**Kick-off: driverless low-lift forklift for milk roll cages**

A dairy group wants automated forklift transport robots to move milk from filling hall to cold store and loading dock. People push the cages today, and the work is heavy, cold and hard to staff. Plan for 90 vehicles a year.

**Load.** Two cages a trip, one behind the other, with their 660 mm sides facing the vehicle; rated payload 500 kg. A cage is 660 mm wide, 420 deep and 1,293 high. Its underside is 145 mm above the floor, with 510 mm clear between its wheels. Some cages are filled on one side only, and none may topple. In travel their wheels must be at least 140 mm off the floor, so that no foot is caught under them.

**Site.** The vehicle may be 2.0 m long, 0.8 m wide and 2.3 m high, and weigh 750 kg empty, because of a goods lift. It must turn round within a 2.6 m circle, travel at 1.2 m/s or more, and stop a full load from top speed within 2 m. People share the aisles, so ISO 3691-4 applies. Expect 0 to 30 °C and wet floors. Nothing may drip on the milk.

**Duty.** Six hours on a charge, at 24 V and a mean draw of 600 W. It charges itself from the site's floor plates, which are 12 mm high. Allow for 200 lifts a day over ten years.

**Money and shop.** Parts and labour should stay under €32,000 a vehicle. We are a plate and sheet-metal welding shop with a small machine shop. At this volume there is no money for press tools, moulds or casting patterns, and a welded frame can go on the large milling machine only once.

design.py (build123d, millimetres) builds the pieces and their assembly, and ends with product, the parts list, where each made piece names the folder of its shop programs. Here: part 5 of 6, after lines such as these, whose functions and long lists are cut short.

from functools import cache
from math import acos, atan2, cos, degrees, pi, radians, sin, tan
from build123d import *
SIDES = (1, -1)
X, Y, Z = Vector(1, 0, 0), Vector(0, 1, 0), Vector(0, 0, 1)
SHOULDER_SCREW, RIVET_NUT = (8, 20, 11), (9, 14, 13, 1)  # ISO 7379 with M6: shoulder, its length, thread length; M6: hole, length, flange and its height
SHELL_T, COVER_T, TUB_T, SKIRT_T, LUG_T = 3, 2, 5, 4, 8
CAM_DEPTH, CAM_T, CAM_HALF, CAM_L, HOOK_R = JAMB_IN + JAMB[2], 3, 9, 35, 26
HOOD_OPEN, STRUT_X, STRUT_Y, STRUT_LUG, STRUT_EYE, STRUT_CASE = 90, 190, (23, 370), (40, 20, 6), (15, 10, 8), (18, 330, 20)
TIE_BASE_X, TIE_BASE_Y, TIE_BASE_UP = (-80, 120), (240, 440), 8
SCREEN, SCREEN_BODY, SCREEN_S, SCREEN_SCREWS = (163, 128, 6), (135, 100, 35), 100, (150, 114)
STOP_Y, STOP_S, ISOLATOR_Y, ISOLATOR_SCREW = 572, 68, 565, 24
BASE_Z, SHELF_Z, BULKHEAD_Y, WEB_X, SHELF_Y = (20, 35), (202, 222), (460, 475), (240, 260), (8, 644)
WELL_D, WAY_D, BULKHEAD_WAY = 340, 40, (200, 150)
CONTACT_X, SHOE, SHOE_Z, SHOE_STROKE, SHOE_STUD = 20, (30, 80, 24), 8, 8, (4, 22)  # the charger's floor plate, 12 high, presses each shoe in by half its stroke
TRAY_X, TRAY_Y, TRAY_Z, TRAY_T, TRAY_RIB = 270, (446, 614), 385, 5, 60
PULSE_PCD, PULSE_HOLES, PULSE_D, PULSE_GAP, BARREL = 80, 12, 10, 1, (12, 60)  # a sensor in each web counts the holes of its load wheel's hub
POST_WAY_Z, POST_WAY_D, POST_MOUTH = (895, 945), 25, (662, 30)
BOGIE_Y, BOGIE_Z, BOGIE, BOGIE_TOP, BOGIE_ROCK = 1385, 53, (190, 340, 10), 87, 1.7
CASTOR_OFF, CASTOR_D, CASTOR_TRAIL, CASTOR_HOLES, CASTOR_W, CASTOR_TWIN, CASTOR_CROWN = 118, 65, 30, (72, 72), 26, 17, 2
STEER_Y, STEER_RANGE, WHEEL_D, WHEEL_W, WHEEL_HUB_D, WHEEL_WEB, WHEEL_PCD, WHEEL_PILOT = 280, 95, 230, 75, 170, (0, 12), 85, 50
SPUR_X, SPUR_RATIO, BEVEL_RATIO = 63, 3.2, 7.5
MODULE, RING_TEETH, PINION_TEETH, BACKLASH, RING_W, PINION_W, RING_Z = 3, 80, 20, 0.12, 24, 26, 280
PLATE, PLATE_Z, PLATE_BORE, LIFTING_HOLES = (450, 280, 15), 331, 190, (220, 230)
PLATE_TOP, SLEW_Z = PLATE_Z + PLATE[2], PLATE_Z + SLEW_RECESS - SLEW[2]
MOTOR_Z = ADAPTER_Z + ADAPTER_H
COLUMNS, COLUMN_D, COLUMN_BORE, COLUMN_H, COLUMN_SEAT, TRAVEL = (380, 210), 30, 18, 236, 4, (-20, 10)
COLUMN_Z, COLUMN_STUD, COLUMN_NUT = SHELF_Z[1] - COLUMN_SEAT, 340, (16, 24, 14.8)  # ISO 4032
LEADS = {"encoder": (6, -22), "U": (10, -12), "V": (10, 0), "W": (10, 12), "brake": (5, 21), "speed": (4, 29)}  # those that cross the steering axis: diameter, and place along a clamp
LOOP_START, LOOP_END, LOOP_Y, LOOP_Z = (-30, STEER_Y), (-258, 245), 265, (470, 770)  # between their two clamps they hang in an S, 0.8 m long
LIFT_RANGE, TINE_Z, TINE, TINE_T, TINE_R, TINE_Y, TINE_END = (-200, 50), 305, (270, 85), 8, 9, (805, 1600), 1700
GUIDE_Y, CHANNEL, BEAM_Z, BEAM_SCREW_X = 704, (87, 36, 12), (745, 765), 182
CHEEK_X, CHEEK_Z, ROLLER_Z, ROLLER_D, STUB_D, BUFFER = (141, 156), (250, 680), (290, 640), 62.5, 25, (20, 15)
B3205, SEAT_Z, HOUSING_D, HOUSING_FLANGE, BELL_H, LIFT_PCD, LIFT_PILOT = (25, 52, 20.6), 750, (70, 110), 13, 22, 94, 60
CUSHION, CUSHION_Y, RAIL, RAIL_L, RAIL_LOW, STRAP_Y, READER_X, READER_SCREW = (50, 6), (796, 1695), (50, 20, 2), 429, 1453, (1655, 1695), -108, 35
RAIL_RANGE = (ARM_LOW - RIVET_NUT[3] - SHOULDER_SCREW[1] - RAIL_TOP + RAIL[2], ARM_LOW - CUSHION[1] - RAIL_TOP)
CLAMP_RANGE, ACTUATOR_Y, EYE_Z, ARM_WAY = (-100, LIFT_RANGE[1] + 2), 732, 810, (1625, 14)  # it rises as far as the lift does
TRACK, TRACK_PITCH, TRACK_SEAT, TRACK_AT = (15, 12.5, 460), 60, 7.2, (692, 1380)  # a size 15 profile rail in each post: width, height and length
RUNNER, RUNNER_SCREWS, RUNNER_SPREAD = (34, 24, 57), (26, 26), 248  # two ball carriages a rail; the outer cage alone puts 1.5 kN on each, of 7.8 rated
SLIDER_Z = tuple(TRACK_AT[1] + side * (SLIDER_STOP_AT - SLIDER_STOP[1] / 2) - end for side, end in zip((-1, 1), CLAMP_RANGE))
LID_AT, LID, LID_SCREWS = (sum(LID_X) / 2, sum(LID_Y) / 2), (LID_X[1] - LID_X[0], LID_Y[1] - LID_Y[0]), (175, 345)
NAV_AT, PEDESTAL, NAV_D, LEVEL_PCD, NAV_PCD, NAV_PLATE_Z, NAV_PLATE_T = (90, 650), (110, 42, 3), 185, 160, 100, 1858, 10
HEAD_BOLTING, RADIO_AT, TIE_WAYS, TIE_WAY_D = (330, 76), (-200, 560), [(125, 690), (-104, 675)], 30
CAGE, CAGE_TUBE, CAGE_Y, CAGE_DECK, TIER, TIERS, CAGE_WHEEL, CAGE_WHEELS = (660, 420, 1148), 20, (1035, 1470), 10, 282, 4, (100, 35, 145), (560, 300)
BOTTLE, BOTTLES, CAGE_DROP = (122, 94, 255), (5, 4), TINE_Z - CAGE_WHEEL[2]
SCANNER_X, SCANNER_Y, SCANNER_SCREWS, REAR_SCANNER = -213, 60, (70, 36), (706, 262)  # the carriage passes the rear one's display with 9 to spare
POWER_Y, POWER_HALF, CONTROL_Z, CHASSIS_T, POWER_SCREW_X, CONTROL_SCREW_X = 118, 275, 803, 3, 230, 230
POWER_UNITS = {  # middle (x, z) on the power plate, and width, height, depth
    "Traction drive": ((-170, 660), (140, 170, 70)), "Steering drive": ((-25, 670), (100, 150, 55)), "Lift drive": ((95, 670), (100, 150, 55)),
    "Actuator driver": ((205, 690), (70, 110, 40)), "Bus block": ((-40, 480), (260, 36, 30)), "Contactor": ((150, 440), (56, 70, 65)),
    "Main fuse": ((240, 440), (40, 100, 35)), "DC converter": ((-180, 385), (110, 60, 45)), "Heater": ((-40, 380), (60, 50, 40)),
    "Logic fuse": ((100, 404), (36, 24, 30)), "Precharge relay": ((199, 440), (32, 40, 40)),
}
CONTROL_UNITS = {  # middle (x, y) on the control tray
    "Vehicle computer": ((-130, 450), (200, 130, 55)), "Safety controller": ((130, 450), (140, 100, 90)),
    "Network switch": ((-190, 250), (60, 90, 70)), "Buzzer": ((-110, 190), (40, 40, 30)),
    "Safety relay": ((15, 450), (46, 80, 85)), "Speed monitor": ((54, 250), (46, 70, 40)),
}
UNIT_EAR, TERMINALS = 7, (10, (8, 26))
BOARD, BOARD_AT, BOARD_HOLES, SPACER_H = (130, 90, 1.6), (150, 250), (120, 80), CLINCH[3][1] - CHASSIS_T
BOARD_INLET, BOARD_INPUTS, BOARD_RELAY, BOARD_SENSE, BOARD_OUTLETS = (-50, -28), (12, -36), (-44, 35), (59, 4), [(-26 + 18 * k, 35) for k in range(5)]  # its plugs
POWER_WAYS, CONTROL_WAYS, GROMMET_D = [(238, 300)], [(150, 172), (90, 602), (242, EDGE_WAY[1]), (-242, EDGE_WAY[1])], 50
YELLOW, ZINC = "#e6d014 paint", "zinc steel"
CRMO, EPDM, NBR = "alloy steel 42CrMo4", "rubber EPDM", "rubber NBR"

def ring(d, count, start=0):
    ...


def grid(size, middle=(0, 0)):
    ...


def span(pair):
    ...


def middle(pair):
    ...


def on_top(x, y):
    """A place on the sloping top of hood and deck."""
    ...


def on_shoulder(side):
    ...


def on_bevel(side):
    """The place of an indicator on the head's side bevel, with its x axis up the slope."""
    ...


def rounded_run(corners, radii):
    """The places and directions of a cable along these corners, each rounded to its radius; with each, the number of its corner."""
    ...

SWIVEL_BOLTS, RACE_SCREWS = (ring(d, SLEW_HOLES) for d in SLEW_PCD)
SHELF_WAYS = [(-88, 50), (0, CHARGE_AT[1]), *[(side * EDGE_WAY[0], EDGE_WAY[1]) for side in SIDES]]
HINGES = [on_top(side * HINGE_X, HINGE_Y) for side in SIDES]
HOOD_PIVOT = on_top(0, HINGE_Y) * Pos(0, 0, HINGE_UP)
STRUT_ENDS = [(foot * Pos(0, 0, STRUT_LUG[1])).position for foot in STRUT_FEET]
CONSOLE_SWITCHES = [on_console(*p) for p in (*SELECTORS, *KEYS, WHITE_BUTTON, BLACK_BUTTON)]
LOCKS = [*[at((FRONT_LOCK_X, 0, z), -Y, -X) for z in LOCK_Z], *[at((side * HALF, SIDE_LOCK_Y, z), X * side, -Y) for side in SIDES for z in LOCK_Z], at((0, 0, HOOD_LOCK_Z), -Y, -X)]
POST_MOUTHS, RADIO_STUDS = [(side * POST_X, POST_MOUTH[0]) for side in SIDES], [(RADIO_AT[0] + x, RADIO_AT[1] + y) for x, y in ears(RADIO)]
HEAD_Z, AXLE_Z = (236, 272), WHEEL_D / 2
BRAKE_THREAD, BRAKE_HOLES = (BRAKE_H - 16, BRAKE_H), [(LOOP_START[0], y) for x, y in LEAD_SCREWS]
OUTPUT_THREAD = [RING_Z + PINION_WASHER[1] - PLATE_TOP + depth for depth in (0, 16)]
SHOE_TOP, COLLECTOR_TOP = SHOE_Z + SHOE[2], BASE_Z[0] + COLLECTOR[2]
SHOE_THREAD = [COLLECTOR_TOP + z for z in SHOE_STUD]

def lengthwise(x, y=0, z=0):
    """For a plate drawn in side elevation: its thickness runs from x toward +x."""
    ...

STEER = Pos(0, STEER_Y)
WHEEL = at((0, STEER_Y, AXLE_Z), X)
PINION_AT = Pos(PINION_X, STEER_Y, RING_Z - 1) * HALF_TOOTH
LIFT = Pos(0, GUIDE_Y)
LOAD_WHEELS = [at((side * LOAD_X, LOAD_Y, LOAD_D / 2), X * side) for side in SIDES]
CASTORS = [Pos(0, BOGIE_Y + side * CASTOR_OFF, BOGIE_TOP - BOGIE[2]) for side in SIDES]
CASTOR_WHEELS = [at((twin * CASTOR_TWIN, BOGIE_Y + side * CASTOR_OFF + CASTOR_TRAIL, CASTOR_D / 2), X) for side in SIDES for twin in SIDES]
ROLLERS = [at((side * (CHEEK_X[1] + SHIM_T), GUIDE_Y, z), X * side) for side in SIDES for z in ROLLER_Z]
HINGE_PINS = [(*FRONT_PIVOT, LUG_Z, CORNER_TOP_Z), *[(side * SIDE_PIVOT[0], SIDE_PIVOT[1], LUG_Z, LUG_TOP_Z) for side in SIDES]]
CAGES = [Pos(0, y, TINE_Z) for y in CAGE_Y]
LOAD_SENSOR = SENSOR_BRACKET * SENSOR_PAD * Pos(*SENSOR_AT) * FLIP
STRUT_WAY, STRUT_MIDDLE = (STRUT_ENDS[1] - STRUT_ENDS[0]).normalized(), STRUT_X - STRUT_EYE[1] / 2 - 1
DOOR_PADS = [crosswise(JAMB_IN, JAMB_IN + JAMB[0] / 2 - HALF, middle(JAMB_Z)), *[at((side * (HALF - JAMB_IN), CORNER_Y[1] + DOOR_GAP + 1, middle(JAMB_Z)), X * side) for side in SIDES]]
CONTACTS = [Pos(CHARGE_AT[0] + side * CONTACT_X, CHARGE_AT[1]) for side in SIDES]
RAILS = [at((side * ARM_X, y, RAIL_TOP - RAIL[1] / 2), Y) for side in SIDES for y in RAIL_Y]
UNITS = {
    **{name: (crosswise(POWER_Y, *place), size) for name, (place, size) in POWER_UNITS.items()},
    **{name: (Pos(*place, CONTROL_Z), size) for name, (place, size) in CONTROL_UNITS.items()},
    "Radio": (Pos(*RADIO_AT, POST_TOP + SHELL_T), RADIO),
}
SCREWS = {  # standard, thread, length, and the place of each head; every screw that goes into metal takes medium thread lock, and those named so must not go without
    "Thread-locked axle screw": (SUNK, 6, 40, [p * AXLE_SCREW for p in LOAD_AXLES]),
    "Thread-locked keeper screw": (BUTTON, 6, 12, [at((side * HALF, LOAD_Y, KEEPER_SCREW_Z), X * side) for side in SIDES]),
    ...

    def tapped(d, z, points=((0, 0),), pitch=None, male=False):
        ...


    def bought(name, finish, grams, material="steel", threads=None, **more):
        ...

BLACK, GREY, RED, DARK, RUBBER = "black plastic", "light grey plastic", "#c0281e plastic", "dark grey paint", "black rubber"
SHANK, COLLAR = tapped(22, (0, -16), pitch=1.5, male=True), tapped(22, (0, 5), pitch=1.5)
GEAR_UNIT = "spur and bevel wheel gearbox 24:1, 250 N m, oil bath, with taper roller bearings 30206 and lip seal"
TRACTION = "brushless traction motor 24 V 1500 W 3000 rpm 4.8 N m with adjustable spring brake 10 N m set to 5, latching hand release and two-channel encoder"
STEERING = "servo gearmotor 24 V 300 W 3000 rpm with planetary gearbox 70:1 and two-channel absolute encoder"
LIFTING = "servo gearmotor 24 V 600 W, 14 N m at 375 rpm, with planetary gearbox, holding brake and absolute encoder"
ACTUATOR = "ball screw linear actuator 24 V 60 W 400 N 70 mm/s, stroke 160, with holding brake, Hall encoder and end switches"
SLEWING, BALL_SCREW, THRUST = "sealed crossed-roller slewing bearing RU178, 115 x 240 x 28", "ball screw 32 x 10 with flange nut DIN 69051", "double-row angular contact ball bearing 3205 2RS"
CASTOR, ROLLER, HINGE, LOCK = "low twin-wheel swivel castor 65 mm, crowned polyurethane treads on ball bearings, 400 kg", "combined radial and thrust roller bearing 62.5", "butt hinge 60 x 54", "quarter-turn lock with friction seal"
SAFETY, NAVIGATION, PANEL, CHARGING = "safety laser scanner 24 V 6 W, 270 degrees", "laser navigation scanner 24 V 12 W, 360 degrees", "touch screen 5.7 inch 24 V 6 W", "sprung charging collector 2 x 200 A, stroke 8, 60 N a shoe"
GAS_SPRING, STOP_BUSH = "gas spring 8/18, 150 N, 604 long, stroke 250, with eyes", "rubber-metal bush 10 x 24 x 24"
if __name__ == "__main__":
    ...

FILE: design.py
    LINEAR_GUIDE, DOME_LAMP = "linear ball guide, size 15 profile rail 460 long with two sealed carriages, greased for life, 7.8 kN each", "LED dome lamp 24 V 1 W, M22"
    BARREL_THREAD = tapped(BARREL[0], (0, BARREL[1]), pitch=1, male=True)
    TIP_BUMPER = "safety bumper 42 x 268 with a contact strip on each side of a soft sight tube"
    BOUGHT = {
        **{name: {"bought": f"{standard} M{d}x{length}"} for name, (standard, d, length, places) in SCREWS.items()},
        "Guide screw": {"bought": "{} M{}x{}".format(*SCREWS["Guide screw"]), "finish": YELLOW},  # their flush heads are painted over
        **{name: bought("shoulder screw ISO 7379 8 x 20, M6", "steel", 15, threads=tapped(6, (0, -SHOULDER_SCREW[2]), male=True)) for name in ("Thread-locked nut screw", "Thread-locked rail screw")},
        "Shell screw": bought("socket screw with captive washer ISO 10644 M8 x 20", ZINC, 20, threads=tapped(8, (0, -SCREWS["Shell screw"][2]), male=True)),
        "Gear housing": bought(GEAR_UNIT, DARK, 17000, "cast iron", tapped(8, (RING_Z, RING_Z - 15), SWIVEL_BOLTS)),
        "Gear input": bought(GEAR_UNIT, "steel", 500), "Gear layshaft": bought(GEAR_UNIT, "steel", 1400),
        "Wheel shaft": bought(GEAR_UNIT, "steel", 3700, threads=tapped(12, (WHEEL_WEB[1], WHEEL_WEB[1] + 14), ring(WHEEL_PCD, 5))),
        "Taper roller bearing": bought(GEAR_UNIT, "steel", 230), "Shaft seal": bought(GEAR_UNIT, RUBBER, 25, "rubber NBR"),
        "Traction motor": bought(TRACTION, "black paint", 13000), "Traction rotor": bought(TRACTION, "steel", 6000),
        "Traction brake": bought(TRACTION, ZINC, 2800, threads=tapped(6, BRAKE_THREAD[::-1], BRAKE_HOLES)), "Traction encoder": bought(TRACTION, "aluminium", 250, "aluminium"),
        "Steering gearmotor": bought(STEERING, "black paint", 3600), "Steering output": bought(STEERING, "steel", 450, threads=tapped(6, OUTPUT_THREAD)),
        "Lift gearmotor": bought(LIFTING, "black paint", 6500), "Lift output": bought(LIFTING, "steel", 380),
        "Slewing ring outer": bought(SLEWING, "steel", 4000), "Slewing ring inner": bought(SLEWING, "steel", 2800),
        "Ball screw": bought(BALL_SCREW, "steel", 2800, threads=tapped(25, (SEAT_Z + 20, SEAT_Z + 32), pitch=1.5, male=True)), "Ball nut": bought(BALL_SCREW, "steel", 950),
        "Thrust bearing outer": bought(THRUST, "steel", 110), "Thrust bearing inner": bought(THRUST, "steel", 70),
        "Lock nut": bought("self-locking bearing nut M25 x 1.5", "steel", 30, threads=tapped(25, (0, 7), pitch=1.5)),
        "Roller stub": bought(ROLLER, "steel", 300, threads=tapped(12, (-14, 8))), "Lift roller": bought(ROLLER, "steel", 250),
        "Actuator case": bought(ACTUATOR, "aluminium", 1400, "aluminium"), "Actuator rod": bought(ACTUATOR, "stainless steel", 270, "stainless steel", tapped(10, (0, 14), male=True)),
        "Wheel bearing outer": {"bought": "BEARING 6005"}, "Wheel bearing inner": {"bought": "BEARING 6005"},
        "Drive tyre": bought("polyurethane tread 230 x 75, 93 Shore A, bonded to the hub", "#7a2a1e plastic", 1750, "TPU"),
        "Load tyre": bought("polyurethane tread 150 x 40, 93 Shore A, bonded to the hub", "#7a2a1e plastic", 400, "TPU"),
        "Castor plate": bought(CASTOR, ZINC, 400, threads=tapped(6, (0, -7), grid(CASTOR_HOLES))), "Castor fork": bought(CASTOR, ZINC, 450), "Castor wheel": bought(CASTOR, "#7a2a1e plastic", 270),
        "Bogie bush": bought("flanged plain bush 20 x 23 x 13.5", "bronze", 12, "sintered bronze"),
        "Sleeve bush": bought("PTFE-lined plain bush 30 x 34 x 30", "bronze", 46, "phosphor bronze"),
        "Guide rail": bought(LINEAR_GUIDE, "steel", 570), "Guide carriage": bought(LINEAR_GUIDE, "steel", 160, threads=tapped(4, (RUNNER[1], RUNNER[1] - 6), grid(RUNNER_SCREWS))),
        "Slider stop": bought("steel spacer 8.4 x 14 x 32", ZINC, 25), "Clamp spacer": bought("steel spacer 6.4 x 12 x 70", ZINC, 44),
        "Lead clamp": bought("split strain relief block with rubber inserts for six cables", BLACK, 45, "PA6"),
        "Column stud": {"bought": f"ROD M16x{COLUMN_STUD}"}, "Column nut": {"bought": "ISO4032 M16"}, "Cap washer": {"bought": "ISO7089 M16"},

        "Bump ring": bought("cellular polyurethane bump stop 29 x 44 x 35", "#d8b878 plastic", 16, "foam"),
        "Eye bolt": bought("lifting eye bolt DIN 580 M12", ZINC, 180, threads=tapped(12, (0, -span(SHELF_Z)), male=True)),
        "Index plunger": bought("index plunger M10 x 1 with 5 mm pin and knob", BLACK, 25, threads=tapped(10, (0, -TRAY_T), pitch=1, male=True)),
        "Rail nut": bought("blind rivet nut M6", ZINC, 5, threads=tapped(6, (-RIVET_NUT[3], RIVET_NUT[1]))), "Type plate": bought("self-adhesive type plate 70 x 80", "aluminium", 15, "aluminium"),
        "Shim ring": bought("shim ring 25 x 32 x 2", "steel", 5), "Roller washer": bought("shaft end washer 13 x 37 x 8", ZINC, 59),
        "Pinion washer": bought("countersunk shaft end washer 6.6 x 32 x 4", ZINC, 22), "Hinge washer": {"bought": "NYLON M6"},
        "Eye shim": bought("shim ring 10 x 16 x 1", "steel", 1),  # picked at assembly to suit the post's width
        "Roller shim": bought("shim ring 25 x 42 x 2", "steel", 14),  # picked at assembly for 0.5 of side play in the channels
        **{name: {"bought": part} for part, names in (("CLINCH M5", "Hinge nut, Unit nut"), ("CLINCH M6", "Battery nut, Head nut, Tray nut"), ("ISO7089 M5", "Lid washer, Post washer, Strip washer"),
                                                      ("ISO7089 M6", "Battery washer, Beam washer"), ("ISO7089 M10", "Frame washer")) for name in names.split(", ")},
        "Radio stud": {"bought": "STUD M5x12"}, "Radio nut": {"bought": "ISO4032 M5"}, "Board standoff": {"bought": "STANDOFF M3x12"}, "Eye clip": {"bought": "DIN6799 8"},
        "Hinge pin": bought("half-length grooved pin ISO 8745 6 x 20", "steel", 4), "Pivot sleeve": bought("light spring pin ISO 13337 14 x 18", "steel", 8), "Eye pin": bought("clevis pin 10 x 65 with groove", ZINC, 47),
        "Gas spring case": bought(GAS_SPRING, "black paint", 190), "Gas spring rod": bought(GAS_SPRING, "chrome", 130),
        "Thread-locked strut screw": bought("shoulder screw 8 x 12, M6", "steel", 11, threads=tapped(6, (0, -STRUT_LUG[2]), male=True)),
        "Hood pad": bought("self-adhesive EPDM sponge strip 10 x 7", RUBBER, 4, "foam"), "Door pad": bought("self-adhesive EPDM sponge strip 10 x 5", RUBBER, 4, "foam"),
        "Hood seal": bought("self-adhesive EPDM sponge strip 10 x 7", RUBBER, 11, "foam"), "Panel seal": bought("self-adhesive EPDM strip 18 x 2", RUBBER, 16, EPDM),
        "Cable clip": bought("rubber-lined P-clip for a 4 mm cable", ZINC, 3), "Cable tie base": bought("self-adhesive cable tie base 28 x 28 with its tie", BLACK, 3, "PA6"),
        "Gland nut": bought("gland lock nut M16 x 1.5", "chrome", 5, "brass", tapped(16, (0, 5), pitch=1.5)),
        "Levelling stud": {"bought": "ROD M6x50"}, "Levelling nut": {"bought": "ISO4032 M6"}, "Cable gland": {"bought": "GLAND M16"},
        "Lift buffer": bought("rubber buffer 20 x 15, M6", RUBBER, 12, "rubber NR", tapped(6, (0, -10), male=True)),
        "Steering buffer": bought(STOP_BUSH, RUBBER, 7, "rubber NR"), "Buffer sleeve": bought(STOP_BUSH, ZINC, 17), "Stop sleeve": bought("steel spacer 8.4 x 14 x 10", ZINC, 8),
        **{name: bought(f"cable grommet for a {d} mm hole", RUBBER, d / 6, EPDM) for name, d in (("Grommet", GROMMET_D), ("Post grommet", POST_WAY_D), ("Arm grommet", ARM_WAY[1]), ("Head grommet", POST_MOUTH[1]), ("Shelf grommet", WAY_D), ("Bulkhead grommet", WAY_D))},
        "Fixed hinge leaf": bought(HINGE, "black paint", 70, "zinc"), "Moving hinge leaf": bought(HINGE, "black paint", 50, "zinc"),
        "Lock": bought(LOCK, "chrome", 40, "zinc", tapped(22, (0, -20), pitch=1.5, male=True)), "Lock insert": bought(LOCK, "chrome", 25, "zinc", tapped(5, (0.3 - CAM_DEPTH - CAM_T, 8 - CAM_DEPTH))),
        "Lock cam": bought("cam 35 for a quarter-turn lock", ZINC, 16), "Hook cam": bought("hook cam 35 for a quarter-turn lock", ZINC, 20),
        "Lock ring nut": bought("ring nut M22 x 1.5", ZINC, 9, threads=COLLAR), "Ring nut": bought("ring nut M22 x 1.5", ZINC, 9, threads=COLLAR),
        "Safety scanner": bought(SAFETY, "#f0cc10 paint", 950, "aluminium", tapped(5, (0, -12), grid(SCANNER_SCREWS, (0, -8)))), "Safety scanner window": bought(SAFETY, BLACK, 250, "PC"),
        "Safety scanner display": bought(SAFETY, "#d8d8d0 plastic", 5, "PC"),
        "Navigation scanner": bought(NAVIGATION, "#474c5c paint", 1700, "aluminium", tapped(5, (0, 9), ring(NAV_PCD, 3))),
        "Navigation scanner window": bought(NAVIGATION, "#2e2f38 plastic", 500, "PC"), "Scanner plug": bought(NAVIGATION, "chrome", 40, "brass"),
        "Aerial": bought("rod aerial 2.4 and 5 GHz, M10", BLACK, 30, "ABS", tapped(10, (0, -8), male=True)),
        "Signal lamp": bought(DOME_LAMP, BLACK, 22, "PC", SHANK), "Signal lamp dome": bought(DOME_LAMP, "#fff0c8 plastic", 13, "PC"),
        "Side indicator": bought("sealed amber LED indicator lamp 24 V 0.5 W with clear lens, 64 x 16", "#f3e6c0 plastic", 10, "PC"),
        "Edge rail": bought("aluminium rail for a safety edge", "aluminium", 120, "aluminium"), "Safety edge": bought("safety edge profile 26 x 26 with contact strip", RUBBER, 330, "rubber EPDM"),
        "Tip rail": bought("aluminium rail for a safety bumper", "aluminium", 58, "aluminium"), "Tip safety edge": bought(TIP_BUMPER, RUBBER, 380, "rubber EPDM"), "Sight tube": bought(TIP_BUMPER, "white rubber", 3, EPDM),
        "Tip sensor": bought("photoelectric sensor M12, 24 V", "white plastic", 25, "brass", BARREL_THREAD),
        "Wheel sensor": bought("two-channel Hall speed sensor M12, 24 V", "chrome", 35, "brass", BARREL_THREAD),
        "Lift switch": bought("fail-safe inductive switch M12, 24 V, two outputs, PL d, on from 0.5 to 4 mm", "chrome", 35, "brass", BARREL_THREAD),
        "Heel sensor": bought("diffuse photoelectric sensor M18, 24 V, 10 to 100 mm", "chrome", 50, "brass", tapped(18, (0, 40), pitch=1, male=True)),
        **{name: bought("lock nut M12 x 1", "chrome", 4, "brass", tapped(12, (0, 4), pitch=1)) for name in ("Tip sensor nut", "Sensor nut")}, "Heel sensor nut": bought("lock nut M18 x 1", "chrome", 8, "brass", tapped(18, (0, 4), pitch=1)),
        "Load sensor": bought("photoelectric distance sensor 24 V", BLACK, 80, "ABS"), "Tag reader": bought("RFID tag reader 24 V 3 W", "#ee8040 plastic", 300, "PBT-GF30"),
        "Screen": bought(PANEL, "#c8c8d0 paint", 600, "aluminium", tapped(4, (0, 5), grid(SCREEN_SCREWS))), "Screen glass": bought(PANEL, "#cfd8f5 plastic", 50, "glass"),
        "Selector switch": bought("selector switch head 22 mm", BLACK, 25, "PA6", SHANK), "Key switch": bought("key switch head 22 mm", "#55565a plastic", 45, "PA6", SHANK),
        "Start button": bought("push button head 22 mm, white", "white plastic", 20, "PA6", SHANK), "Reset button": bought("push button head 22 mm, black", BLACK, 20, "PA6", SHANK),
        "Emergency stop button": bought("emergency stop head 22 mm, turn to release", RED, 45, "PA6", SHANK),
        "Contact block": bought("two-channel contact block with M22 collar, 24 V 2 A", "#55565a plastic", 30, "PA6", tapped(22, (0, -16), pitch=1.5)),
        "Legend plate": bought("self-adhesive legend plate 30 x 18", "aluminium", 3, "aluminium"), "Service socket": bought("hand control socket M22 with cap", "chrome", 45, "brass", SHANK),
        "Isolator": bought("battery isolator switch 24 V 250 A", "light grey plastic", 450, "PBT-GF30", [*tapped(5, (0, -15), [(side * ISOLATOR_SCREW, 0) for side in SIDES]), *tapped(8, (34, 48), male=True)]),
        "Isolator knob": bought("isolator knob, red, M8", "#8e1c1c plastic", 40, "PA6", tapped(8, (0, 16))),
        "Charging plate": bought(CHARGING, BLACK, 360, "PA6-GF30"), "Charging contact": bought(CHARGING, "copper", 520, "copper", tapped(8, SHOE_THREAD, male=True)), "Contact nut": {"bought": "ISO4032 M8"},
        "Battery": bought("lithium-ion battery 25.6 V 200 Ah in a steel case with guide grooves, with management system, protection, thermistors and a switched, fused charge port", DARK, 66000),
        "Traction drive": bought("servo drive 24 V 150 A peak with CAN and safe torque off", "aluminium", 2400, "aluminium"),
        "Steering drive": bought("servo drive 24 V 70 A peak with CAN and safe torque off", "aluminium", 1100, "aluminium"),
        "Lift drive": bought("servo drive 24 V 70 A peak with CAN and safe torque off", "aluminium", 1100, "aluminium"),
        "Actuator driver": bought("two-channel synchronising DC motor driver 24 V 2 x 6 A with CAN", "aluminium", 350, "aluminium"),
        "Bus block": bought("two-pole distribution block 250 A with branch fuses", GREY, 650, "PA6-GF30 V0"), "Contactor": bought("DC contactor 200 A with mirror contact, coil 24 V 12 W", BLACK, 650, "PBT-GF30 V0"),
        "Main fuse": bought("fuse holder with fuse 200 A", BLACK, 180, "PBT-GF30 V0"), "DC converter": bought("DC converter 24 V to 24 V 150 W", "aluminium", 480, "aluminium"),
        "Logic fuse": bought("fuse holder with fuse 10 A", BLACK, 40, "PBT-GF30 V0"), "Precharge relay": bought("precharge relay 24 V 1 W with fuse and 10 ohm resistor", "aluminium", 120, "aluminium"),
        "Safety relay": bought("two-channel safety relay 24 V 2 W, force-guided, 3 make contacts 6 A and 1 break contact", "#f0cc10 plastic", 220, "PC-ABS V0"),
        "Speed monitor": bought("safe speed and angle monitor 24 V 3 W with four encoder inputs", "#f0cc10 plastic", 150, "PC-ABS V0"),
        "Heater": bought("PTC cabinet heater 24 V 15 W with thermostat and thermal fuse", "aluminium", 180, "aluminium"),
        "Vehicle computer": bought("vehicle controller 24 V 20 W with CAN, Ethernet and two lamp outputs 0.5 A", "#3a5a8c paint", 1500, "aluminium"), "Safety controller": bought("safety controller 24 V 8 W", "#f0cc10 plastic", 650, "PC-ABS V0"),
        "Network switch": bought("Ethernet switch 24 V 4 W", GREY, 300, "PC-ABS V0"), "Buzzer": bought("buzzer 24 V 0.5 W", BLACK, 30, "ABS"),
        "Radio": bought("WLAN client 24 V 5 W with two aerial sockets", "aluminium", 400, "aluminium"),
        "Roll cage": bought("milk roll cage 660 x 420 x 1300", ZINC, 34000, prop=True), "Cage wheel": bought("milk roll cage 660 x 420 x 1300", BLACK, 350, "PA6", prop=True),
        "Milk bottles": bought("tier of twenty 4 pint milk bottles", "#f4f4ee plastic", 47000, "HDPE", prop=True),
    }

    def n(name, *numbers):
        """The copies of a piece with these numbers."""
        return [f"{name}-{k}" for k in numbers]

    def one(names):
        return [f"{name}-1" for name in names.split(", ")]

    def every(name, count=None):
        return n(name, *range(1, (count or len(SCREWS[name][3])) + 1))

    def joined(how, first, others):
        return [[first, other, how] for other in others]

    def paired(how, firsts, others):
        return [[first, other, how] for first, other in zip(firsts, others)]

    def put(copies, way=None, travel=60, then=()):
        """A step of the order: the copies leave their place along way, and then by these further moves."""
        moves = {"path": [list(way * travel), *map(list, then)]} if then else {"from": list(way), "travel": travel} if way else {}
        return {"put": [copies] if isinstance(copies, str) else copies, **moves}

    def fasten(name, *numbers, then=()):
        """The steps that drive these screws, each along its own axis."""
        standard, d, length, places = SCREWS[name]
        ways = {}
        for k in numbers or range(1, len(places) + 1):
            ways.setdefault(tuple(round(v, 4) + 0.0 for v in Plane(places[k - 1]).z_dir), []).append(f"{name}-{k}")
        return [put(copies, Vector(way), length + 5, then) for way, copies in ways.items()]

    def group(name, *steps):
        return {"group": name, "steps": list(steps)}

    def hinge(name, on, place, axis=None, **more):
        return {"name": name, "type": "hinge", "on": on, "moves": name, "at": list(place.position), "axis": list(axis or Plane(place).z_dir), **more}

    def slide(name, place, limits, **more):
        return {"name": name, "type": "slide", "on": "frame", "moves": name, "at": list(place), "axis": list(Z), "range": list(limits), **more}

    out = lambda place: Plane(place).z_dir
    HANDS = ("right", "left")
    POSTS, LEG_BARS, SIDE_PLATES, SIDE_PANELS = (one(f"Right {name}, Left {name}") for name in ("post", "leg bar", "side plate", "side panel"))
    DOORS = {"front door": ("Front door-1", (1, 2)), "right door": ("Right door-1", (3, 4)), "left door": ("Left door-1", (5, 6)), "hood": ("Hood-1", (7,))}
    CAMS, POWER_NUTS = [*every("Lock cam", 6), "Hook cam-1"], 2 * len(POWER_UNITS)
    COLUMN_NUTS = every("Column nut", 8)
    UNIT_NUTS = every("Unit nut", POWER_NUTS + 2 * len(CONTROL_UNITS))
    lock_bodies = lambda numbers: [*n("Lock", *numbers), *n("Lock ring nut", *numbers)]
    unlocked = lambda door: {f"lock {k}": 90 for k in DOORS[door][1]}

    def fit_locks(door):
        return [step for k in DOORS[door][1] for step in (put([f"Lock-{k}", f"Lock insert-{k}"], out(LOCKS[k - 1]), 35), put(f"Lock ring nut-{k}", -out(LOCKS[k - 1]), 30))]

    def fit_cams(door, then=()):
        return [step for k in DOORS[door][1] for step in (put(CAMS[k - 1], -out(LOCKS[k - 1]), 10, then), *fasten("Thread-locked cam screw", k, then=then))]

    def hang(door, k, way, along, aside):
        """A door on its two pins; the lower pin and the cams go down behind it."""
        return [group(door, put(DOORS[door][0]), *fit_locks(door)), put(f"@{door}", way, 50), put(f"Hinge pin-{2 * k - 1}", -Z, 25, [way * -25, along * -220, Z * 900]),
                put(f"Hinge pin-{2 * k}", Z, 25, [way * -45, along * -220, Z * 400]), *fit_cams(door, [along * aside, Z * 800])]

    bodies = {
        "frame": ["Base plate-1"],
        "suspension": [*one("Drive plate, Slewing ring outer, Steering gearmotor, Gear guard"), *every("Guide sleeve", 4), *every("Sleeve bush", 8), *every("Sleeve screw"), *every("Race screw"), *every("Steering screw"), *every("Steering buffer", 2), *every("Buffer sleeve", 2),
                       *every("Buffer screw"), *every("Thread-locked guard screw")],
        "steering": [*one("Slewing ring inner, Ring gear, Motor adapter, Stop screw, Stop sleeve, Gear housing, Shaft seal, Traction motor, Traction brake, Traction encoder, Lead clamp"), *every("Taper roller bearing", 2), *every("Swivel bolt"), *every("Motor screw"),
                     *every("Clamp spacer", 2), *every("Motor clamp screw")],
        "steering pinion": one("Steering output, Pinion, Pinion washer, Thread-locked pinion screw"),
        "traction": [*one("Wheel shaft, Wheel hub, Drive tyre"), *every("Thread-locked wheel bolt")],
        "layshaft": one("Gear layshaft"), "traction rotor": one("Traction rotor, Gear input"),
        "lift": [*one("Carriage plate, Nut bridge, Heel plate, Tine, Tine tip, Heel sensor, Heel sensor nut, Ball nut, Nut pad, Cable clip, Thread-locked clip screw"), *every("Cheek", 2), *every("Buffer bar", 2), *every("Roller stub", 4), *every("Roller washer", 4), *every("Roller shim", 4),
                 *every("Thread-locked roller screw"), *every("Tine bolt"), *every("Root bolt"), *every("Bar screw"), *every("Thread-locked nut screw")],
        "ball screw": one("Ball screw, Thrust bearing inner, Lock nut, Lift output"),
        **{f"lift roller {k}": n("Lift roller", k) for k in range(1, 5)},
        "stabiliser": [*one("Yoke, Arm grommet, Reader strap, Tag reader, Sensor bracket, Thread-locked ear screw, Load sensor"), *[c for name in ("Actuator rod", "Slider blade", "Slider lug", "Slider pad", "Arm flange", "Arm", "Cushion") for c in every(name, 2)],
                       *every("Guide carriage", 4), *every("Guide carriage screw"), *every("Frame washer", 8), *every("Frame bolt"), *every("Rail nut", 8), *every("Rail spring", 8), *every("Thread-locked rail screw"),
                       *every("Reader screw"), *every("Sensor screw"), "Reset button-2", "Emergency stop button-3", *n("Contact block", 7, 8), "Legend plate-3", "Cable gland-4"],
        **{f"rail {k}": [f"Pressure rail-{k}", *n("Rail lip", k // 2) * (k % 2 == 0)] for k in range(1, 5)},
        **{f"{hand} wheel": [f"Load hub-{k}", f"Load tyre-{k}", *n("Wheel bearing outer", 2 * k - 1, 2 * k)] for k, hand in enumerate(HANDS, 1)},
        **{f"shoe {k}": [f"Charging contact-{k}", f"Contact nut-{k}"] for k in (1, 2)},
        "bogie": ["Bogie plate-1", *every("Bogie lug", 2), *every("Bogie bush", 2), *every("Castor plate", 2), *every("Castor screw")],
        **{f"castor {k}": n("Castor fork", k) for k in (1, 2)}, **{f"castor wheel {k}": n("Castor wheel", k) for k in range(1, 5)},
        **{door: [leaf, *lock_bodies(locks)] for door, (leaf, locks) in DOORS.items() if door != "hood"},
        "hood": [*one("Hood, Hood rib, Screen, Screen glass, Start button, Reset button, Service socket, Ring nut"), *lock_bodies([7]), *every("Moving hinge leaf", 2), *every("Hood hinge screw"), *every("Hinge nut", 4), *every("Thread-locked screen screw"),
                 *every("Selector switch", 2), *every("Key switch", 2), *every("Contact block", 6), *every("Legend plate", 2), *every("Cable tie base", 4), *n("Strut lug", 3, 4), *n("Thread-locked strut screw", 3, 4)],
        **{f"{hand} strut {part}": [f"Gas spring {part}-{k}"] for k, hand in enumerate(HANDS, 1) for part in ("rod", "case")},
        **{f"lock {k}": [f"Lock insert-{k}", cam, f"Thread-locked cam screw-{k}"] for k, cam in enumerate(CAMS, 1)},
        **{f"cage {k}": [f"Roll cage-{k}", *n("Cage wheel", *range(4 * k - 3, 4 * k + 1)), *n("Milk bottles", *range(4 * k - 3, 4 * k + 1))] for k in (1, 2)},
    }

    # Welds are MAG fillets in plate and tube, and TIG seams in sheet; the leg bars are welded against a spacer, to 0.3, and each web and axle plate round a dummy axle.
    # The stainless tine is bevelled and welded right through to its heel with 309L wire, under a fillet of 8 on top and 6 down the sides, whose toe is ground round both top corners; it is masked when the heel is coated.
    # The corner seams within each painted cover are TIG welded and ground flush before coating; they are drawn open, and no join lists them
    joins = [
        *joined("weld", "Base plate-1", ["Bulkhead-1", *every("Wheel web", 2), *LEG_BARS, *SIDE_PLATES, *every("Tub back", 2), *every("Lift channel", 2)]),
        *joined("weld", "Shelf-1", ["Bulkhead-1", *every("Wheel web", 2), *SIDE_PLATES, *every("Tub back", 2), *POSTS, "Battery tray-1"]),
        *paired("weld", every("Tub back", 2), every("Tub lug", 2)), *paired("weld", every("Tray rib", 2), every("Hold-down rail", 2)), ["Right post-1", "Type plate-1", "glue"],
        *paired("weld", SIDE_PLATES, every("Axle plate", 2)), *paired("weld", POSTS * 2, [*every("Lift channel", 2), *every("Cable duct", 2)]), ["Lift channel-2", "Switch tab-1", "weld"], *joined("weld", "Portal tie-1", POSTS), *joined("weld", "Battery tray-1", every("Tray rib", 2)),
        *[join for bar in LEG_BARS for join in joined("weld", bar, [*one("Bulkhead, Leg floor, Tip plate, Tip bar"), *every("Leg tie", 2)])], ["Right leg bar-1", "Leg conduit-1", "weld"],
        *joined("weld", "Bogie plate-1", every("Bogie lug", 2)), *paired("press", every("Bogie lug", 2), every("Bogie bush", 2)), *paired("press", n("Load hub", 1, 1, 2, 2), every("Wheel bearing outer", 4)),
        *paired("glue", every("Load hub", 2), every("Load tyre", 2)), ["Wheel hub-1", "Drive tyre-1", "glue"],  # a wheel maker casts each tread onto its primed hub
        *paired("press", sorted(every("Guide sleeve", 4) * 2), every("Sleeve bush", 8)), *paired("press", sorted(LEG_BARS * 2, reverse=True), every("Pivot sleeve", 4)), *paired("press", n("Pivot block", 1, 1, 2, 2), every("Pivot sleeve", 4)), ["Ball screw-1", "Thrust bearing inner-1", "press"],
        *[join for cheek in every("Cheek", 2) for join in joined("weld", cheek, one("Carriage plate, Nut bridge"))], *joined("weld", "Tine-1", one("Heel plate, Tine tip")),
        *paired("weld", every("Slider blade", 2) * 2, [*every("Slider lug", 2), *every("Slider pad", 2)]), *paired("snap", every("Eye pin", 2), every("Eye clip", 2)),
        *[join for k in (1, 2) for join in (*joined("weld", f"Arm-{k}", [f"Arm flange-{k}", *one("Yoke, Reader strap")]), [f"Pressure rail-{2 * k}", f"Rail lip-{k}", "weld"], [f"Arm-{k}", f"Cushion-{k}", "glue"])],
        *paired("crimp", sorted(every("Arm", 2) * 4), every("Rail nut", 8)), ["Tip rail-1", "Tip safety edge-1", "snap"], ["Tip safety edge-1", "Sight tube-1", "glue"],
        ["Deck-1", "Deck rib-1", "weld"], ["Hood-1", "Hood rib-1", "weld"], ["Deck rib-1", "Hood seal-1", "glue"], ["Deck-1", "Panel seal-1", "glue"],
        *[join for lug in every("Nose lug", 2) for join in joined("weld", lug, one("Bumper, Skirt"))], *paired("snap", every("Edge rail", 2), every("Safety edge", 2)),
        *joined("weld", "Front frame-1", ["Lintel-1", *SIDE_PANELS, *n("Corner plate", 1, 3), *n("Stiffener", 1, 2)]), *joined("weld", "Lintel-1", [*one("Deck, Lintel stiffener"), *n("Corner plate", 2, 4)]),
        *joined("weld", "Deck-1", [*SIDE_PANELS, *n("Hinge lug", 2, 4), *n("Stiffener", 3, 4)]), *paired("weld", every("Jamb", 2), n("Stiffener", 1, 2)),
        *joined("weld", "Lintel stiffener-1", ["Hood keeper-1", *n("Strut lug", 1, 2)]), *joined("weld", "Hood-1", n("Strut lug", 3, 4)), *joined("glue", "Hood-1", every("Cable tie base", 4)),
        *paired("weld", SIDE_PANELS, n("Hinge lug", 1, 3)), *paired("weld", n("Jamb", 1, 1, 2, 2), every("Corner plate", 4)), ["Lintel stiffener-1", "Hood pad-1", "glue"], *paired("glue", n("Jamb", 2, 1, 2), every("Door pad", 3)),
        *joined("press", "Hood-1", n("Hinge nut", 1, 2, 3, 4)), *joined("press", "Deck-1", n("Hinge nut", 5, 6, 7, 8)), *joined("press", "Battery tray-1", every("Battery nut", 2)),
        *joined("press", "Power plate-1", UNIT_NUTS[:POWER_NUTS]), *joined("press", "Control tray-1", [*UNIT_NUTS[POWER_NUTS:], *every("Tray nut", 5), *every("Board standoff", 4)]),
        *joined("press", "Head box-1", [*every("Head nut", 4), *every("Radio stud", 2)]),
        *paired("press", [*n("Corner plate", 1, 2), *every("Hinge lug", 4)], every("Hinge pin", 6)),
        *paired("glue", one("Hood, Hood, Yoke"), every("Legend plate", 3)), *joined("weld", "Head top-1", one("Head box, Pedestal")), ["Pedestal-1", "Pedestal flange-1", "weld"],
        *joined("snap", "Head box-1", every("Head grommet", 2)), *joined("snap", "Shelf-1", every("Shelf grommet", 4)), *joined("snap", "Bulkhead-1", every("Bulkhead grommet", 2)),
        *paired("snap", ["Power plate-1"] + ["Control tray-1"] * 4, every("Grommet", 5)), *paired("snap", sorted(POSTS * 2, reverse=True), every("Post grommet", 4)), ["Arm-1", "Arm grommet-1", "snap"],
        *paired("rests", n("Roll cage", *[1] * TIERS, *[2] * TIERS), every("Milk bottles", 2 * TIERS)),
    ]

    joints = [
        slide("suspension", (0, STEER_Y, PLATE_Z), TRAVEL),  # the wheel drops only where the floor falls away
        hinge("steering", "suspension", STEER * Pos(0, 0, SLEW_Z), range=[-STEER_RANGE, STEER_RANGE]), hinge("steering pinion", "suspension", PINION_AT),  # the buffers stand 3 degrees beyond the range
        hinge("traction", "steering", WHEEL), hinge("layshaft", "steering", STEER * Pos(SPUR_X, 0, middle(HEAD_Z))), hinge("traction rotor", "steering", STEER * Pos(0, 0, MOTOR_Z)),
        slide("lift", (0, GUIDE_Y, middle(ROLLER_Z)), LIFT_RANGE), hinge("ball screw", "frame", LIFT * Pos(0, 0, SEAT_Z)),
        *[hinge(f"lift roller {k}", "lift", place * Pos(0, 0, 17)) for k, place in enumerate(ROLLERS, 1)],
        slide("stabiliser", (0, TRACK_AT[0], middle(SLIDER_Z)), CLAMP_RANGE),
        *[slide(f"shoe {k}", (place * Pos(0, 0, SHOE_TOP)).position, (0, SHOE_STROKE), holds_by="load") for k, place in enumerate(CONTACTS, 1)],  # the collector's own springs press them down
        *[slide(f"rail {k}", (place * Pos(0, 0, RAIL_L / 2)).position, RAIL_RANGE, on="stabiliser", holds_by="load") for k, place in enumerate(RAILS, 1)],  # the full clamping force takes up 8 of its 11 mm
        *[hinge(f"{hand} wheel", "frame", place, X) for hand, place in zip(HANDS, LOAD_WHEELS)],
        hinge("bogie", "frame", lengthwise(0, BOGIE_Y, BOGIE_Z), range=[-BOGIE_ROCK, BOGIE_ROCK]),
        *[hinge(f"castor {k}", "bogie", place) for k, place in enumerate(CASTORS, 1)], *[hinge(f"castor wheel {k}", f"castor {(k + 1) // 2}", place) for k, place in enumerate(CASTOR_WHEELS, 1)],
        *[hinge(door, "frame", Pos(x, y, low), axis, range=[0, wide], after=unlocked(door)) for door, (x, y, low, high), axis, wide in zip(DOORS, HINGE_PINS, (Z, Z, -Z), (185, 106, 106))],
        hinge("hood", "frame", HOOD_PIVOT, -X, range=[0, HOOD_OPEN], after=unlocked("hood")),  # its weight keeps it shut; from 15 degrees the two gas springs raise it
        *[joint for hand, side in zip(HANDS, SIDES) for place in [STRUT_ENDS[0] + X * side * STRUT_MIDDLE] for joint in (
            hinge(f"{hand} strut rod", "frame", Pos(place), X), {"name": f"{hand} strut case", "type": "slide", "on": f"{hand} strut rod", "moves": f"{hand} strut case", "at": list(place), "axis": list(STRUT_WAY)})],
        *[hinge(f"lock {k}", door, LOCKS[k - 1], range=[0, 90], holds_by=[f"Lock insert-{k}", f"Lock-{k}"]) for door, (leaf, locks) in DOORS.items() for k in locks],
        # The cages are no part of the vehicle: they lie on the tine, and once it has set them down they stand on the floor while it drives off
        *[slide(f"cage {k}", CAGES[k - 1].position, (0, 1000), on="lift", axis=list(Y), loose=True, after={"lift": -CAGE_DROP, **gone}) for k, gone in ((2, {}), (1, {"cage 2": 1000}))],
    ]

    stops = [{"joint": joint, "at": value, "between": copies} for joint, value, copies in (
        ("suspension", TRAVEL[0], one("Guide sleeve, Shelf")), ("suspension", TRAVEL[1], one("Guide sleeve, Stop cap")),
        *[(f"shoe {k}", end, [f"Charging contact-{k}", "Charging plate-1"]) for k in (1, 2) for end in (0, SHOE_STROKE)],
        ("lift", LIFT_RANGE[0], one("Cheek, Lift buffer")), ("lift", LIFT_RANGE[1], ["Cheek-1", "Lift buffer-3"]), *[("stabiliser", end, ["Slider blade-1", f"Slider stop-{k}"]) for k, end in enumerate(CLAMP_RANGE, 1)],
        *[(f"rail {k}", end, [f"Pressure rail-{k}", other]) for k in range(1, 5) for end, other in zip(RAIL_RANGE, (f"Thread-locked rail screw-{2 * k}", f"Cushion-{(k + 1) // 2}"))],
        ("bogie", -BOGIE_ROCK, one("Bogie plate, Pivot block")), ("bogie", BOGIE_ROCK, ["Bogie plate-1", "Pivot block-2"]),
        ("hood", 0, one("Hood, Hood pad")), ("hood", HOOD_OPEN, one("Gas spring case, Gas spring rod")), *[(door, 0, [DOORS[door][0], pad]) for door, pad in zip(DOORS, every("Door pad", 3))],
    )]

    RAISED = {copy: [0, 0, LIFT_RANGE[1]] for body, copies in bodies.items() if body.startswith(("stabiliser", "rail")) for copy in copies}

    order = [
        put("Base plate-1"), put("Bulkhead-1", Z, 200), put(LEG_BARS, Z, 100), put("Leg conduit-1", -X, 30), put(["Leg floor-1", "Leg tie-2"], Z, 60), put("Leg tie-1", Z, 80), put("Tip plate-1", Z, 60), put("Tip bar-1", Y, 30),
        put(every("Wheel web", 2), Z, 200), put("Shelf-1", Z, 50), put(every("Tub back", 2), Y, 30), put("Tub lug-1", X, 60), put("Tub lug-2", -X, 60),
        *[step for k, side in enumerate(SIDES) for step in (group(f"{HANDS[k]} tub side", put(SIDE_PLATES[k]), put(f"Axle plate-{k + 1}", X * -side, 30)), put(f"@{HANDS[k]} tub side", X * side, 150))], *fasten("Tub screw"),
        put(POSTS, Z, 50), put(every("Cable duct", 2), Z, 700), put(every("Lift channel", 2), Z, 1650), put("Switch tab-1", X, 100, [Y * 150]), put("Portal tie-1", Z, 30),
        group("battery tray", put("Battery tray-1"), put("Tray rib-1", -Y, 20), put("Tray rib-2", Y, 20), put(every("Hold-down rail", 2), Z, 30)), put("@battery tray", Z, 100), put(every("Battery nut", 2), -X, 10, [Z * -70, Y * -200]),
        put(every("Slide strip", 2), Z, 70), *fasten("Slide screw"), put(every("Shelf grommet", 4), Z, 30), put(every("Bulkhead grommet", 2), -Y, 25), put(every("Eye bolt", 2), Z, 30),
        group("charging plate", put(["Charging plate-1", *every("Charging contact", 2)]), put(every("Contact nut", 2), Z, 30)), put("@charging plate", -Z, 90), *fasten("Contact screw"), put(n("Lift buffer", 1, 2), Z, 20),
        *[step for k, side in enumerate(SIDES, 1) for step in (
            group(f"load wheel {k}", put(f"Load hub-{k}"), put(f"Load tyre-{k}", X, 50), put([f"Wheel bearing outer-{2 * k}", f"Wheel bearing inner-{2 * k}"], X * -side, 20), put(f"Spacer tube-{k}", X * side, 40),
                  put([f"Wheel bearing outer-{2 * k - 1}", f"Wheel bearing inner-{2 * k - 1}"], X * side, 20), put(f"Shim ring-{2 * k - 1}", X * side, 10), put(f"Shim ring-{2 * k}", X * -side, 10), put(f"Load axle-{k}", X * -side, 80)),
            put(f"@load wheel {k}", -Z, 160))], *fasten("Thread-locked axle screw"),
        put(every("Axle keeper", 2), -Z, 60), *fasten("Thread-locked keeper screw"),
        *[put(copy, X * -side, 70, [X * -side * 120, Y * 200]) for k, side in enumerate(SIDES, 1) for copy in (f"Wheel sensor-{k}", f"Sensor nut-{k}")],
        put("Lift switch-1", Y, 160), put("Sensor nut-3", -Y, 55, [X * 120, Y * 200]),
        group("bogie", put("Bogie plate-1"), put(every("Bogie lug", 2), -Z, 20), *[put(f"Bogie bush-{k}", X * side, 20) for k, side in enumerate(SIDES, 1)],
              *[put([f"Castor plate-{k}", f"Castor fork-{k}", *n("Castor wheel", 2 * k - 1, 2 * k)], -Z, 30) for k in (1, 2)], *fasten("Castor screw"),
              put("Bogie axle-1", X, 200), *[put(f"Pivot block-{k}", X * side, 25) for k, side in enumerate(SIDES, 1)]),
        put("@bogie", Z, 100), put(n("Pivot sleeve", 1, 2), X, 30), put(n("Pivot sleeve", 3, 4), -X, 30), *fasten("Pivot screw"),
        put("Tip rail-1", Y, 20), *fasten("Tip screw"), put("Tip sensor-1", Y, 70), put("Tip sensor nut-1", -Y, 50, [Z * -50]), put(one("Tip safety edge, Sight tube"), Y, 20),
        group("nose", put("Bumper-1"), put(every("Nose lug", 2), Y, 80), put("Skirt-1", -Z, 120)), put("@nose", -Y, 160), put(every("Nose shim", 2), Z, 180), *fasten("Nose screw"),
        put(one("Safety scanner, Safety scanner window, Safety scanner display"), -Z, 200), *fasten("Front scanner screw"),
        group("rear scanner", put("Scanner bracket-1"), put(["Safety scanner-2", "Safety scanner window-2", "Safety scanner display-2"], -Z, 50), *fasten("Rear scanner screw")), put("@rear scanner", Y, 200), *fasten("Bracket screw"),
        group("drive unit", put("Drive plate-1"), put(every("Guide sleeve", 4), -Z, 110), *fasten("Sleeve screw"), put(every("Sleeve bush", 8)[::2], -Z, 35), put(every("Sleeve bush", 8)[1::2], Z, 35),
              put(one("Slewing ring outer, Slewing ring inner"), -Z, 20), *fasten("Race screw"), put("Ring gear-1", -Z, 20),
              put(one("Steering gearmotor, Steering output"), Z, 80), *fasten("Steering screw"), put("Pinion-1", -Z, 35), put("Pinion washer-1", -Z, 10), *fasten("Thread-locked pinion screw"),
              put("Gear guard-1", -Z, 80), *fasten("Thread-locked guard screw"),
              put([*one("Gear housing, Gear input, Gear layshaft, Wheel shaft, Shaft seal"), *every("Taper roller bearing", 2)], -Z, 70), put("Motor adapter-1", Z, 40), *fasten("Swivel bolt"),
              put("Stop sleeve-1", -X, 20), *fasten("Stop screw"), *[put([f"Buffer sleeve-{k}", f"Steering buffer-{k}"], Z, 30) for k in (1, 2)], *fasten("Buffer screw"),
              group("drive wheel", put("Wheel hub-1"), put("Drive tyre-1", X, 90)), put("@drive wheel", -X, 150), *fasten("Thread-locked wheel bolt"),
              put(one("Traction motor, Traction rotor, Traction brake, Traction encoder"), Z, 100), *fasten("Motor screw"), put(every("Clamp spacer", 2), Z, 50), put("Lead clamp-1", Z, 50), *fasten("Motor clamp screw")),
        # The columns are clamped in their seats first; the drive unit passes over their nuts, and the upper nuts draw the springs down
        put(every("Column", 4), Z, 30), put(every("Column stud", 4), Z, 270), put(COLUMN_NUTS[:4], Z, 100), put("@drive unit", Z, 560), put(every("Cap washer", 8)[:4], Z, 90), put(every("Cap washer", 8)[4:], Z, 90),
        put(every("Bump ring", 2), Z, 120), put(every("Drive spring", 4), Z, 210), put([*every("Spring cap", 2), *every("Stop cap", 2)], Z, 110), put(COLUMN_NUTS[4:], Z, 80),
        group("carriage", put("Carriage plate-1"), put(every("Cheek", 2), -Y, 30), put("Nut bridge-1", -Y, 130),
              group("tine", put("Heel plate-1"), put("Tine-1", Y, 30), put("Tine tip-1", Y, 30)), put("@tine", Y, 30), *fasten("Tine bolt"), *fasten("Root bolt"), put(every("Buffer bar", 2), Y, 20), *fasten("Bar screw"), put("Heel sensor-1", Y, 50), put("Heel sensor nut-1", -Y, 30),
              put("Cable clip-1", -X, 20), *fasten("Thread-locked clip screw", 1),
              *[step for k, place in enumerate(ROLLERS, 1) for step in (put(f"Roller shim-{k}", out(place), 10), put([f"Roller stub-{k}", f"Lift roller-{k}"], out(place), 25), put(f"Roller washer-{k}", -out(place), 10))], *fasten("Thread-locked roller screw"),
              put("Nut pad-1", -Z, 20), put(one("Ball nut, Ball screw"), -Z, 320), *fasten("Thread-locked nut screw")),
        put("Cable clip-2", Y, 20), *fasten("Thread-locked clip screw", 2), put("@carriage", Z, 520, [Y * 200]),
        group("lift beam", put("Lift beam-1"), put(n("Lift buffer", 3, 4), -Z, 20)), put("@lift beam", Z, 130, [Y * 150]), put(every("Beam washer", 4), Z, 10), *fasten("Beam screw"),
        put("Bearing housing-1", Z, 110), put(one("Thrust bearing outer, Thrust bearing inner"), Z, 100), put("Lock nut-1", Z, 80), put("Motor bell-1", Z, 80), put(one("Lift gearmotor, Lift output"), Z, 60), *fasten("Lift bolt", 1, 2, then=[Y * 200]), *fasten("Lift bolt", 3, 4, then=[Y * -100, Z * 1200]),
        *[step for k, side in enumerate(SIDES, 1) for step in (
            group(f"slider {k}", put(f"Guide bar-{k}"), put(f"Guide rail-{k}", X * side, 20), *fasten("Guide rail screw", *range(8 * k - 7, 8 * k + 1)), put(f"Guide carriage-{2 * k - 1}", -Z, 180), put(f"Guide carriage-{2 * k}", Z, 130),
                  put(n("Slider stop", 2 * k - 1, 2 * k), X * side, 20), *fasten("Slider stop screw", 2 * k - 1, 2 * k),
                  group(f"blade {k}", put(f"Slider blade-{k}"), put(f"Slider lug-{k}", X * -side, 30), put(f"Slider pad-{k}", Y, 20)), put(f"@blade {k}", X * side, 60),
                  *fasten("Guide carriage screw", *range(8 * k - 7, 8 * k + 1)), put([f"Actuator case-{k}", f"Actuator rod-{k}"], -Z, 25)),
            put(f"@slider {k}", Z, 860), put(f"Eye pin-{k}", X * -side, 70), put(f"Eye shim-{k}", X * side, 8), put(f"Eye clip-{k}", -Y, 20))], *fasten("Guide screw"),
        put(every("Post grommet", 4), -Y, 15), group("power plate", put("Power plate-1"), put(UNIT_NUTS[:POWER_NUTS], Y, 10), put("Grommet-1", -Y, 15), put([f"{name}-1" for name in POWER_UNITS], -Y, 20), *fasten("Power unit screw")), put("@power plate", Z, 600), *fasten("Plate screw"),
        group("control tray", put("Control tray-1"), put([*UNIT_NUTS[POWER_NUTS:], *every("Board standoff", 4), *n("Tray nut", 4, 5)], -Z, 15), put(every("Tray nut", 3), Y, 10),
              put(every("Grommet", 5)[1:], Z, 15), put("Lead clamp-2", Z, 20), *fasten("Tray clamp screw"), put([f"{name}-1" for name in CONTROL_UNITS], Z, 20), put("Output board-1", Z, 20), *fasten("Control unit screw"), *fasten("Board screw")),
        put("@control tray", Z, 100), *fasten("Tray screw"), put(every("Post washer", 2), -Y, 10), *fasten("Post screw"),

        group("shell", put("Front frame-1"), put("Lintel-1", Z, 30), put(every("Corner plate", 4), Y, 80), put(n("Stiffener", 1, 2), Y, 80), put(every("Jamb", 2), Y, 80),
              put("Lintel stiffener-1", Z, 30), put(["Hood keeper-1", *n("Strut lug", 1, 2)], Z, 30), put(SIDE_PANELS, Y, 30), put("Deck-1", Z, 320), put("Deck rib-1", -Y, 30),
              put("Stiffener-3", -X, 150, [Z * -900]), put("Stiffener-4", X, 150, [Z * -900]),
              put(n("Hinge lug", 1, 2), -X, 120, [Y * 200]), put(n("Hinge lug", 3, 4), X, 120, [Y * 200]), put(n("Hinge nut", 5, 6, 7, 8), -out(HINGES[0]), 15),
              put("Hood seal-1", -Y, 20), put("Panel seal-1", Y, 30), put("Hood pad-1", Z, 20), *[put(f"Door pad-{k}", out(place), 10) if k == 1 else put(f"Door pad-{k}", out(place), 10, [Y * 100]) for k, place in enumerate(DOOR_PADS, 1)], put("Isolator-1", -out(on_top(0, 0)), 60), *fasten("Isolator screw"), put("Isolator knob-1", out(on_top(0, 0)), 25),
              *[step for k, side in enumerate(SIDES, 1) for step in (put(f"Emergency stop button-{k}", out(on_shoulder(side)), 25), put(f"Contact block-{8 + k}", -out(on_shoulder(side)), 25))]),
        put("@shell", Z, 1450), *fasten("Shell screw", 1, 2, 3, then=[Z * 130, X * 80]), *fasten("Shell screw", 4, 5, 6, then=[Z * 130, X * -80]), put("Type plate-1", -X, 20),
        put("Rear panel-1", Z, 230, [Y * 150]), *fasten("Panel screw"), put(every("Rubbing strip", 2), Y, 30), put(every("Strip washer", 6), Y, 15), *fasten("Thread-locked strip screw"),
        *[put(f"Edge rail-{k}", X * side, 20) for k, side in enumerate(SIDES, 1)], *fasten("Edge screw"), *[put(f"Safety edge-{k}", X * side, 20) for k, side in enumerate(SIDES, 1)],
        group("stabiliser", put(every("Arm flange", 2)), put(every("Arm", 2), Y, 30), put("Reader strap-1", -Z, 70), put("Yoke-1", Y, 140), put("Arm grommet-1", Z, 8, [X * -80, Z * -120]),
              put(every("Rail nut", 8), -Z, 20), put(every("Cushion", 2), -Z, 20), put(every("Rail spring", 8), -Z, 20), put(n("Pressure rail", 1, 3), -Z, 30),
              *[step for k in (1, 2) for step in (group(f"outer rail {k}", put(f"Pressure rail-{2 * k}"), put(f"Rail lip-{k}", Y, 20)), put(f"@outer rail {k}", -Z, 30))], *fasten("Thread-locked rail screw", then=[Z * -25]),
              put(["Emergency stop button-3", "Reset button-2", "Legend plate-3"], Y, 25), put(n("Contact block", 7, 8), -Y, 50, [Z * -160]), put("Tag reader-1", -Z, 30), *fasten("Reader screw"),
              put("Sensor bracket-1", -Y, 20), *fasten("Thread-locked ear screw"), put("Load sensor-1", out(LOAD_SENSOR), 30), *fasten("Sensor screw"), put("Cable gland-4", -Y, 20)),
        put("@stabiliser", Y, 40), put(every("Frame washer", 8), Y, 10), *fasten("Frame bolt"),
        group("head", put("Head box-1"), put(every("Head nut", 4), Z, 200), put(every("Radio stud", 2), -Z, 15), put("Head top-1", Z, 30), put("Pedestal-1", Z, 30), put("Pedestal flange-1", Z, 30),
              put("Radio-1", Z, 180), put(every("Radio nut", 2), Z, 180),
              *[put(copy, Z, 60, [X * (LID_AT[0] - x), Z * 200]) for copy, (x, y) in zip([*every("Head grommet", 2), *n("Cable gland", 2, 3)], [*POST_MOUTHS, *TIE_WAYS])], put(every("Gland nut", 2), -Z, 15),
              put(one("Signal lamp, Signal lamp dome"), -Z, 25), put("Ring nut-2", Z, 60, [X * -70, Z * 200]), *[put(f"Side indicator-{k}", out(on_bevel(side)), 20) for k, side in enumerate(SIDES, 1)], *fasten("Indicator screw"), put([*every("Aerial", 2), "Cable gland-1"], Z, 20)),
        put("@head", Z, 50), *fasten("Head screw"), put("Head lid-1", Z, 30), put("Head cover-1", Z, 30), put(every("Lid washer", 4), Z, 15), *fasten("Lid screw"),
        group("navigation", put("Levelling plate-1"), put(every("Levelling stud", 3), -Z, 15), put(n("Levelling nut", 1, 2, 3), -Z, 45), put(n("Levelling nut", 4, 5, 6), -Z, 30), put(one("Navigation scanner, Navigation scanner window, Scanner plug"), Z, 20), *fasten("Navigation screw")),
        put("@navigation", Z, 40), put(n("Levelling nut", 7, 8, 9), -Z, 15),
        put("Battery-1", X, 650), put(every("Battery washer", 2), X, 10), *fasten("Battery screw"), put("Index plunger-1", -Y, 16, [X * 120]), put(every("Hinge washer", 3), Z, 10),
        *hang("right door", 2, X, Y, 11), *hang("left door", 3, -X, Y, 11), *hang("front door", 1, -Y, X, 120),
        group("hood", put("Hood-1"), put("Hood rib-1", Y, 20), put(n("Strut lug", 3, 4), -Z, 300), put([*n("Hinge nut", 1, 2, 3, 4), *every("Cable tie base", 4)], -out(HINGES[0]), 15), put(one("Screen, Screen glass"), out(CONSOLE_SWITCHES[0]), 45), *fasten("Thread-locked screen screw"),
              put([*every("Selector switch", 2), *every("Key switch", 2), *one("Start button, Reset button, Service socket"), *every("Legend plate", 2)], out(CONSOLE_SWITCHES[0]), 30),
              put([*every("Contact block", 6), "Ring nut-1"], -out(CONSOLE_SWITCHES[0]), 30), *[put([f"Fixed hinge leaf-{k}", f"Moving hinge leaf-{k}"], out(HINGES[0]), 20) for k in (1, 2)], *fasten("Hood hinge screw"),
              *[step for k, side in enumerate(SIDES, 1) for step in (put([f"Gas spring case-{k}", f"Gas spring rod-{k}"], -Z, 300), put(f"Thread-locked strut screw-{k + 2}", X * -side, 25))], *fit_locks("hood"), *fit_cams("hood")),
        put("@hood", -Y, 12, [Z * 300]), *fasten("Deck hinge screw"),
        *[put(f"Thread-locked strut screw-{k}", X * -side, 25, [Y * 12, Z * -100, X * (SHELF_WAYS[0][0] - side * (STRUT_X - 31)), Z * -450, Y * 15, Z * -400]) for k, side in enumerate(SIDES, 1)],
        *[step for k in (1, 2) for step in (group(f"cage {k}", put(bodies[f"cage {k}"][:5]), put(bodies[f"cage {k}"][5:], Y, 450)), {**put(f"@cage {k}", Y, 1000), "aside": RAISED})],
    ]

    def cable(d, finish, *way):
        """A cable's run: places, and moves such as "z880" or "x92 z28" (one corner each). The corners after a body's name are carried by it, and those after a number have that radius."""
        corners, owners, radii, body, radius = [], [], [], "frame", BEND * d
        for item in way:
            if isinstance(item, (int, float)):
                radius = item
            elif isinstance(item, str) and item in bodies:
                body = item
            else:
                for move in item.split(", ") if isinstance(item, str) else [item]:
                    corners.append(Vector(*{**dict(zip("xyz", corners[-1])), **{word[0]: float(word[1:]) for word in move.split()}}.values()) if isinstance(move, str) else Vector(move))
                    owners.append(body)
                    radii.append(radius)
        return {"d": d, "finish": finish, "through": [[owners[k], list(place), list(heading)] for k, place, heading in rounded_run(corners, radii)]}

    def steered(lead, finish, start, jog, rest):
        """A lead of the traction motor: from its start, with a jog between two heights, through the clamp on the brake, round the hanging S and through the clamp on the tray."""
        (d, off), (x0, y0), (x1, y1), (low, top), r = LEADS[lead], LOOP_START, LOOP_END, LOOP_Z, (LOOP_START[0] - LOOP_END[0]) / 4
        loop = [(x0, y0 + off, top), (x0 - 2 * r, y0 + off, top), (x0 - 2 * r, LOOP_Y + off, low), (x1, LOOP_Y + off, low), (x1, y1 + off, top - r), (x1, y1 + off, top)]
        return cable(d, finish, "steering", start, (*start[:2], jog[0]), (x0, y0 + off, jog[1]), (x0, y0 + off, top - r), "frame", r, *loop, BEND * d, *rest)

    def pole(name, side, x):
        """The terminal at x on a unit's upper or rear (1) or lower or front (-1) strip; on the control tray it is plugged from above."""
        place, (w, h, depth) = UNITS[name]
        reach, high = (TERMINALS[0] / 2, TERMINALS[1][1]) if name in CONTROL_UNITS else (TERMINALS[0], middle(TERMINALS[1]))
        return (place * Pos(x - place.position.X, side * (h / 2 + reach), high)).position

    def onto(name, side, x, z):
        """The last two corners of a run: at the height z in line with a terminal, and the terminal."""
        end = pole(name, side, x)
        return Vector(end.X, end.Y, z), end

    on_board = lambda x, y: Vector(BOARD_AT[0] + x, BOARD_AT[1] + y, CONTROL_Z + SPACER_H + BOARD[2] + 8)
    behind = lambda place, depth: (place * Pos(0, 0, -depth)).position
    under_hood = lambda x: [behind(on_top(x, y), COVER_T + TIE_BASE_UP) for y in (TIE_BASE_Y[0] - 30, TIE_BASE_Y[1] + 20)]
    bow = lambda x: f"x{x + 55} z680, x{x} z765"
    OUTLETS = [on_board(*p) for p in BOARD_OUTLETS]
    STUDS = [behind(on_top(side * 20, ISOLATOR_Y), SHELL_T + 84) for side in SIDES]
